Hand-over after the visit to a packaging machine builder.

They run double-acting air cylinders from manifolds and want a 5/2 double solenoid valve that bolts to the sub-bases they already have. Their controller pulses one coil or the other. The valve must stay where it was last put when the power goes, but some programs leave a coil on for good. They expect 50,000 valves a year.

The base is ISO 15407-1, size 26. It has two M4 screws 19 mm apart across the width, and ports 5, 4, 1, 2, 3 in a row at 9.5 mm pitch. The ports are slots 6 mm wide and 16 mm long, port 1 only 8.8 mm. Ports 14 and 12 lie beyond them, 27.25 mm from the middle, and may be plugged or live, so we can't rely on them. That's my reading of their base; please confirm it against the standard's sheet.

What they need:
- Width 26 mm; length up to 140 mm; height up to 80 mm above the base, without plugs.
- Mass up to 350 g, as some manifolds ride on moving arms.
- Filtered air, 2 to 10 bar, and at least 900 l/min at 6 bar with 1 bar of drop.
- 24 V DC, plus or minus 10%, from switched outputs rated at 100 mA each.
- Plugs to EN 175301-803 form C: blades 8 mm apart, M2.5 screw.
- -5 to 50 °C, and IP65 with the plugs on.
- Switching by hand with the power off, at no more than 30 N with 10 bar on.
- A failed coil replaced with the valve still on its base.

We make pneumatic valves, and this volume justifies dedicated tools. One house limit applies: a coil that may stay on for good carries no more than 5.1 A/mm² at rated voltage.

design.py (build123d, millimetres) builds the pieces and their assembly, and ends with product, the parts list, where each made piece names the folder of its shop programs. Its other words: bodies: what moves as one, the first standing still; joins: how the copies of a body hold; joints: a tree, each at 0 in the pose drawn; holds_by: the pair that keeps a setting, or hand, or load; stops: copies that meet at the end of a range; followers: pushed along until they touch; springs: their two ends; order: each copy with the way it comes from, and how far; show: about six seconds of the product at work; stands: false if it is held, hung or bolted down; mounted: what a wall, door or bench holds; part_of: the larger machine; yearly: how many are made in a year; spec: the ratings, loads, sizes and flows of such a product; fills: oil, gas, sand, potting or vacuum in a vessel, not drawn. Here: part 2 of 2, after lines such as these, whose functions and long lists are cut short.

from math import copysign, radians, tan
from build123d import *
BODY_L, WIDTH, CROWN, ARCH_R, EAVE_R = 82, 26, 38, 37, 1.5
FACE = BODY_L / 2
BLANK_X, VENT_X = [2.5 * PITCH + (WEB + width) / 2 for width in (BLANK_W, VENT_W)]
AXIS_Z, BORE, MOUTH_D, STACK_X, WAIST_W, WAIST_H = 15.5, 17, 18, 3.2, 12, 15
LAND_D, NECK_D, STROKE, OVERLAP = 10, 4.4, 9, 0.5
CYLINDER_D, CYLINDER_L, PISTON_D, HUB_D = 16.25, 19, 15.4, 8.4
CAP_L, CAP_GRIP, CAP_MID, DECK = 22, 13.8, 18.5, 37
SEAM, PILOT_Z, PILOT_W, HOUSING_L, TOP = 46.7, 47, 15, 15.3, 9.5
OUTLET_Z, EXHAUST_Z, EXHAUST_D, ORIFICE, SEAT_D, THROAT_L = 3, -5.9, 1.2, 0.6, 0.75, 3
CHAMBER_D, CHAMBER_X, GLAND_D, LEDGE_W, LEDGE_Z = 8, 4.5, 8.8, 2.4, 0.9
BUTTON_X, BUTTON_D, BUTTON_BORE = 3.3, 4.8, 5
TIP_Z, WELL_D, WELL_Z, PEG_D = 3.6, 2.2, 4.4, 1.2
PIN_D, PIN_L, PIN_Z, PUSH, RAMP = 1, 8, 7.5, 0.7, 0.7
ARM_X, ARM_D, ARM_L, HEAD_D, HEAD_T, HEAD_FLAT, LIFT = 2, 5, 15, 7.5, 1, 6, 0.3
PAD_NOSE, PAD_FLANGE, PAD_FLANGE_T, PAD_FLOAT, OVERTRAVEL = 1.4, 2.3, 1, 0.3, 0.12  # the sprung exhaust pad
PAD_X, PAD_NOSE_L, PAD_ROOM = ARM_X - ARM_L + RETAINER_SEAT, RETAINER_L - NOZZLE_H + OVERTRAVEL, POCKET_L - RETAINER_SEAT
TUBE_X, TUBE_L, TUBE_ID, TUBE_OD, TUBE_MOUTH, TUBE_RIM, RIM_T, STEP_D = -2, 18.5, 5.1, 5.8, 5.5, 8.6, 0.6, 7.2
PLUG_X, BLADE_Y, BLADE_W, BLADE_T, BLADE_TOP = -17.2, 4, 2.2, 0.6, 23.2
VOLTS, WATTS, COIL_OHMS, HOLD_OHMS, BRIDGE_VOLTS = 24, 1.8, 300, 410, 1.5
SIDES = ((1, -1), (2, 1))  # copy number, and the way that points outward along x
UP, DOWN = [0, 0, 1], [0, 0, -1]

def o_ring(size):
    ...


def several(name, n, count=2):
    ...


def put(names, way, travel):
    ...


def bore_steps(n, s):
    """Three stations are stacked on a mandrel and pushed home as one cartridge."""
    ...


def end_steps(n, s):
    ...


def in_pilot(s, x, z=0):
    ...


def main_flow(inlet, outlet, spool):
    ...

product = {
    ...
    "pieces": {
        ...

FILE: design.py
        "Piston seal": {"bought": "pneumatic U-cup lip seal 16 x 10 x 2.55", "material": "rubber NBR", "finish": "black rubber"},
        "Button seal": o_ring("2.5x1"),
        "Core seal": o_ring("3.5x1"),
        "Tube seal": o_ring("7x1"),
        "Stop pin": {"bought": "ISO2338 1x8", "material": "stainless steel 303", "finish": "stainless steel"},
        "Coil post": {"bought": "knurled solder post 0.6 x 6, tinned", "material": "phosphor bronze", "finish": "tin"},
        "Cap screw": {"bought": "ISO7045 M3x20", "finish": "zinc steel"},  # with a locking patch
        "Pilot screw": {"bought": "ISO4762 M3x20", "finish": "zinc steel"},  # with a locking patch
        "Cap insert": {"bought": "INSERT M3x4"},
        "Plug insert": {"bought": "INSERT M2.5x5.7", "finish": "blackened steel"},
    },
    "bodies": {
        "frame": ["Body-1"],
        "spool": ["Spool-1", *several("Piston", 1), *several("Piston seal", 1)],
        **{f"armature {n}": [f"Armature-{n}", f"Seat pad-{n}", f"Pad retainer-{n}"] for n, _ in SIDES},
        **{f"exhaust pad {n}": [f"Exhaust pad-{n}"] for n, _ in SIDES},
        **{f"button {n}": [f"Button-{n}", f"Button seal-{n}"] for n, _ in SIDES},
    },
    "joins": [[name, "Body-1", "press"] for name in several("Breather", 1) + ["Base gasket-1"]] + [
        join for n, _ in SIDES for join in [
            [f"End cage-{n}", "Body-1", "press"],
            [f"Piston-{n}", "Spool-1", "press"],  # on a knurl
            [f"Core-{n}", f"Guide tube-{n}", "press"],
            [f"Cap gasket-{n}", f"End cap-{n}", "press"],
            [f"Pilot gasket-{n}", f"Pilot housing-{n}", "press"],
            [f"Coil jacket-{n}", f"Pilot housing-{n}", "weld"],  # ultrasonic; it shuts in the tube, whose lift is already set; no shear bead drawn
            *[[insert, f"End cap-{n}", "press"] for insert in several("Cap insert", n)],  # knurled and melted in
            [f"Seat pad-{n}", f"Armature-{n}", "overmould"],
            [f"Pad retainer-{n}", f"Armature-{n}", "press"],
            *[[post, f"Bobbin-{n}", "press"] for post in several("Coil post", n)],
            *[[post, f"Winding-{n}", "solder"] for post in several("Coil post", n)],
            *[[lead, f"Coil board-{n}", "solder"] for lead in several("Coil post", n) + several("Terminal", n)],
            *[[f"Coil jacket-{n}", f"{part}-{n}", "overmould"] for part in ("Bobbin", "Winding", "Yoke", "Coil board", "Terminal carrier", "Plug insert")],
            *[[f"Coil jacket-{n}", lead, "overmould"] for lead in several("Coil post", n) + several("Terminal", n)]]],
    "joints": [  # pilot air drives the spool, and a coil lifts its armature as the button does
        {"name": "spool", "type": "slide", "on": "frame", "moves": "spool", "at": [0, 0, AXIS_Z], "axis": [1, 0, 0],
         "range": [0, STROKE], "holds_by": ["Spool seal-1", "Spool-1"]},  # four rings grip at each end of the stroke
        *[{"name": f"button {n}", "type": "slide", "on": "frame", "moves": f"button {n}", "at": in_pilot(s, BUTTON_X, TOP - 1),
           "axis": DOWN, "range": [0, PUSH]} for n, s in SIDES],
        *[{"name": f"armature {n}", "type": "slide", "on": "frame", "moves": f"armature {n}", "at": in_pilot(s, -ARM_L / 2),
           "axis": [-s, 0, 0], "range": [0, LIFT]} for n, s in SIDES],
        *[{"name": f"exhaust pad {n}", "type": "slide", "on": f"armature {n}", "moves": f"exhaust pad {n}", "at": in_pilot(s, PAD_X),
           "axis": [s, 0, 0], "range": [0, PAD_FLOAT]} for n, s in SIDES]],
    "stops": [stop for n, _ in SIDES for stop in [
        {"joint": "spool", "at": (n - 1) * STROKE, "between": [f"Piston-{n}", f"End cap-{n}"]},
        {"joint": f"button {n}", "at": 0, "between": [f"Button-{n}", f"Stop pin-{n}"]},
        {"joint": f"button {n}", "at": PUSH, "between": [f"Button-{n}", f"Pilot housing-{n}"]},
        {"joint": f"armature {n}", "at": 0, "between": [f"Seat pad-{n}", f"Pilot housing-{n}"]},
        {"joint": f"armature {n}", "at": LIFT, "between": [f"Pad retainer-{n}", f"Core-{n}"]},
        {"joint": f"exhaust pad {n}", "at": 0, "between": [f"Exhaust pad-{n}", f"Pad retainer-{n}"]},
        {"joint": f"exhaust pad {n}", "at": PAD_FLOAT, "between": [f"Exhaust pad-{n}", f"Armature-{n}"]}]],
    "followers": [follower for n, _ in SIDES for follower in [
        {"joint": f"armature {n}", "between": [f"Armature-{n}", f"Button-{n}"], "toward": -1},
        {"joint": f"exhaust pad {n}", "between": [f"Exhaust pad-{n}", f"Core-{n}"], "toward": -1}]],
    "springs": [spring for n, s in SIDES for spring in [
        {"copy": f"Armature spring-{n}", "from": ["frame", in_pilot(s, TUBE_X)], "to": [f"armature {n}", in_pilot(s, ARM_X - HEAD_T)]},
        {"copy": f"Pad spring-{n}", "from": [f"exhaust pad {n}", in_pilot(s, PAD_X + PAD_FLANGE_T)],
         "to": [f"armature {n}", in_pilot(s, PAD_X + PAD_ROOM)]},
        {"copy": f"Button spring-{n}", "from": ["frame", in_pilot(s, BUTTON_X, LEDGE_Z)],
         "to": [f"button {n}", in_pilot(s, BUTTON_X, WELL_Z)]}]],
    "order": [
        {"put": ["Body-1"]}, put(several("Breather", 1), DOWN, 5),
        *[step for side in SIDES for step in bore_steps(*side)],
        put("Spool-1", [-1, 0, 0], BODY_L + STROKE),
        *[step for side in SIDES for step in end_steps(*side)],
        put("Base gasket-1", DOWN, 5)],
    "show": [move for n, _ in SIDES for move in [
        {"move": {f"button {n}": PUSH}, "seconds": 1},
        {"move": {"spool": (2 - n) * STROKE}, "seconds": 1},
        {"move": {f"button {n}": 0}, "seconds": 1}]],
    "fills": [{"in": f"Terminal carrier-{n}", "of": "epoxy potting", "litres": 0.00018} for n, _ in SIDES],
    "stands": False,
    "mounted": ["Body-1"],
    "part_of": "pneumatic manifold with ISO 15407-1 sub-bases",
    "spec": {
        "size": [BODY_L + 2 * CAP_L, WIDTH, PILOT_Z + BLADE_TOP], "volts": VOLTS,
        "watts": WATTS,  # pulling in; 0.8 while it holds, for as long as it is on
        "grams": 305,
        "ip": 65,  # only with plugs and their gaskets on
        "mates": [["Body-1", "ISO 15407-1 size 26 valve"], ["Body-1", "holes 19"], ["Plug insert-1", "M2.5"], ["Plug insert-2", "M2.5"],
                  *[[f"Coil jacket-{n}", "EN 175301-803 form C"] for n, _ in SIDES]],
        "work": [{"drive": f"button {n}", "by": "finger", "out": f"armature {n}", "travel": LIFT, "newtons": 1} for n, _ in SIDES],
        "loads": [{"in": name, "bar": 10} for name in ("Body-1", "End cap-1", "Pilot housing-1", "Guide tube-1")],
        "flows": [
            main_flow(0, 1, 0), main_flow(-1, -2, 0), main_flow(0, -1, STROKE), main_flow(1, 2, STROKE),
            *[{"of": "air", "bar": 10, "in": [0, 0, 2], "out": [s * (FACE + CYLINDER_L - 1.5), 0, AXIS_Z + 6],
               "open": {f"button {n}": PUSH}, "shut": {f"button {n}": 0}, "bore": ORIFICE} for n, s in SIDES],
            *[{"of": "air", "bar": 10, "in": [s * (FACE + CYLINDER_L - 1.5), 0, AXIS_Z + 6], "out": [s * VENT_X, 0, 5],
               "open": {f"button {n}": 0}, "shut": {f"button {n}": PUSH}, "bore": ORIFICE} for n, s in SIDES]],
    },
}
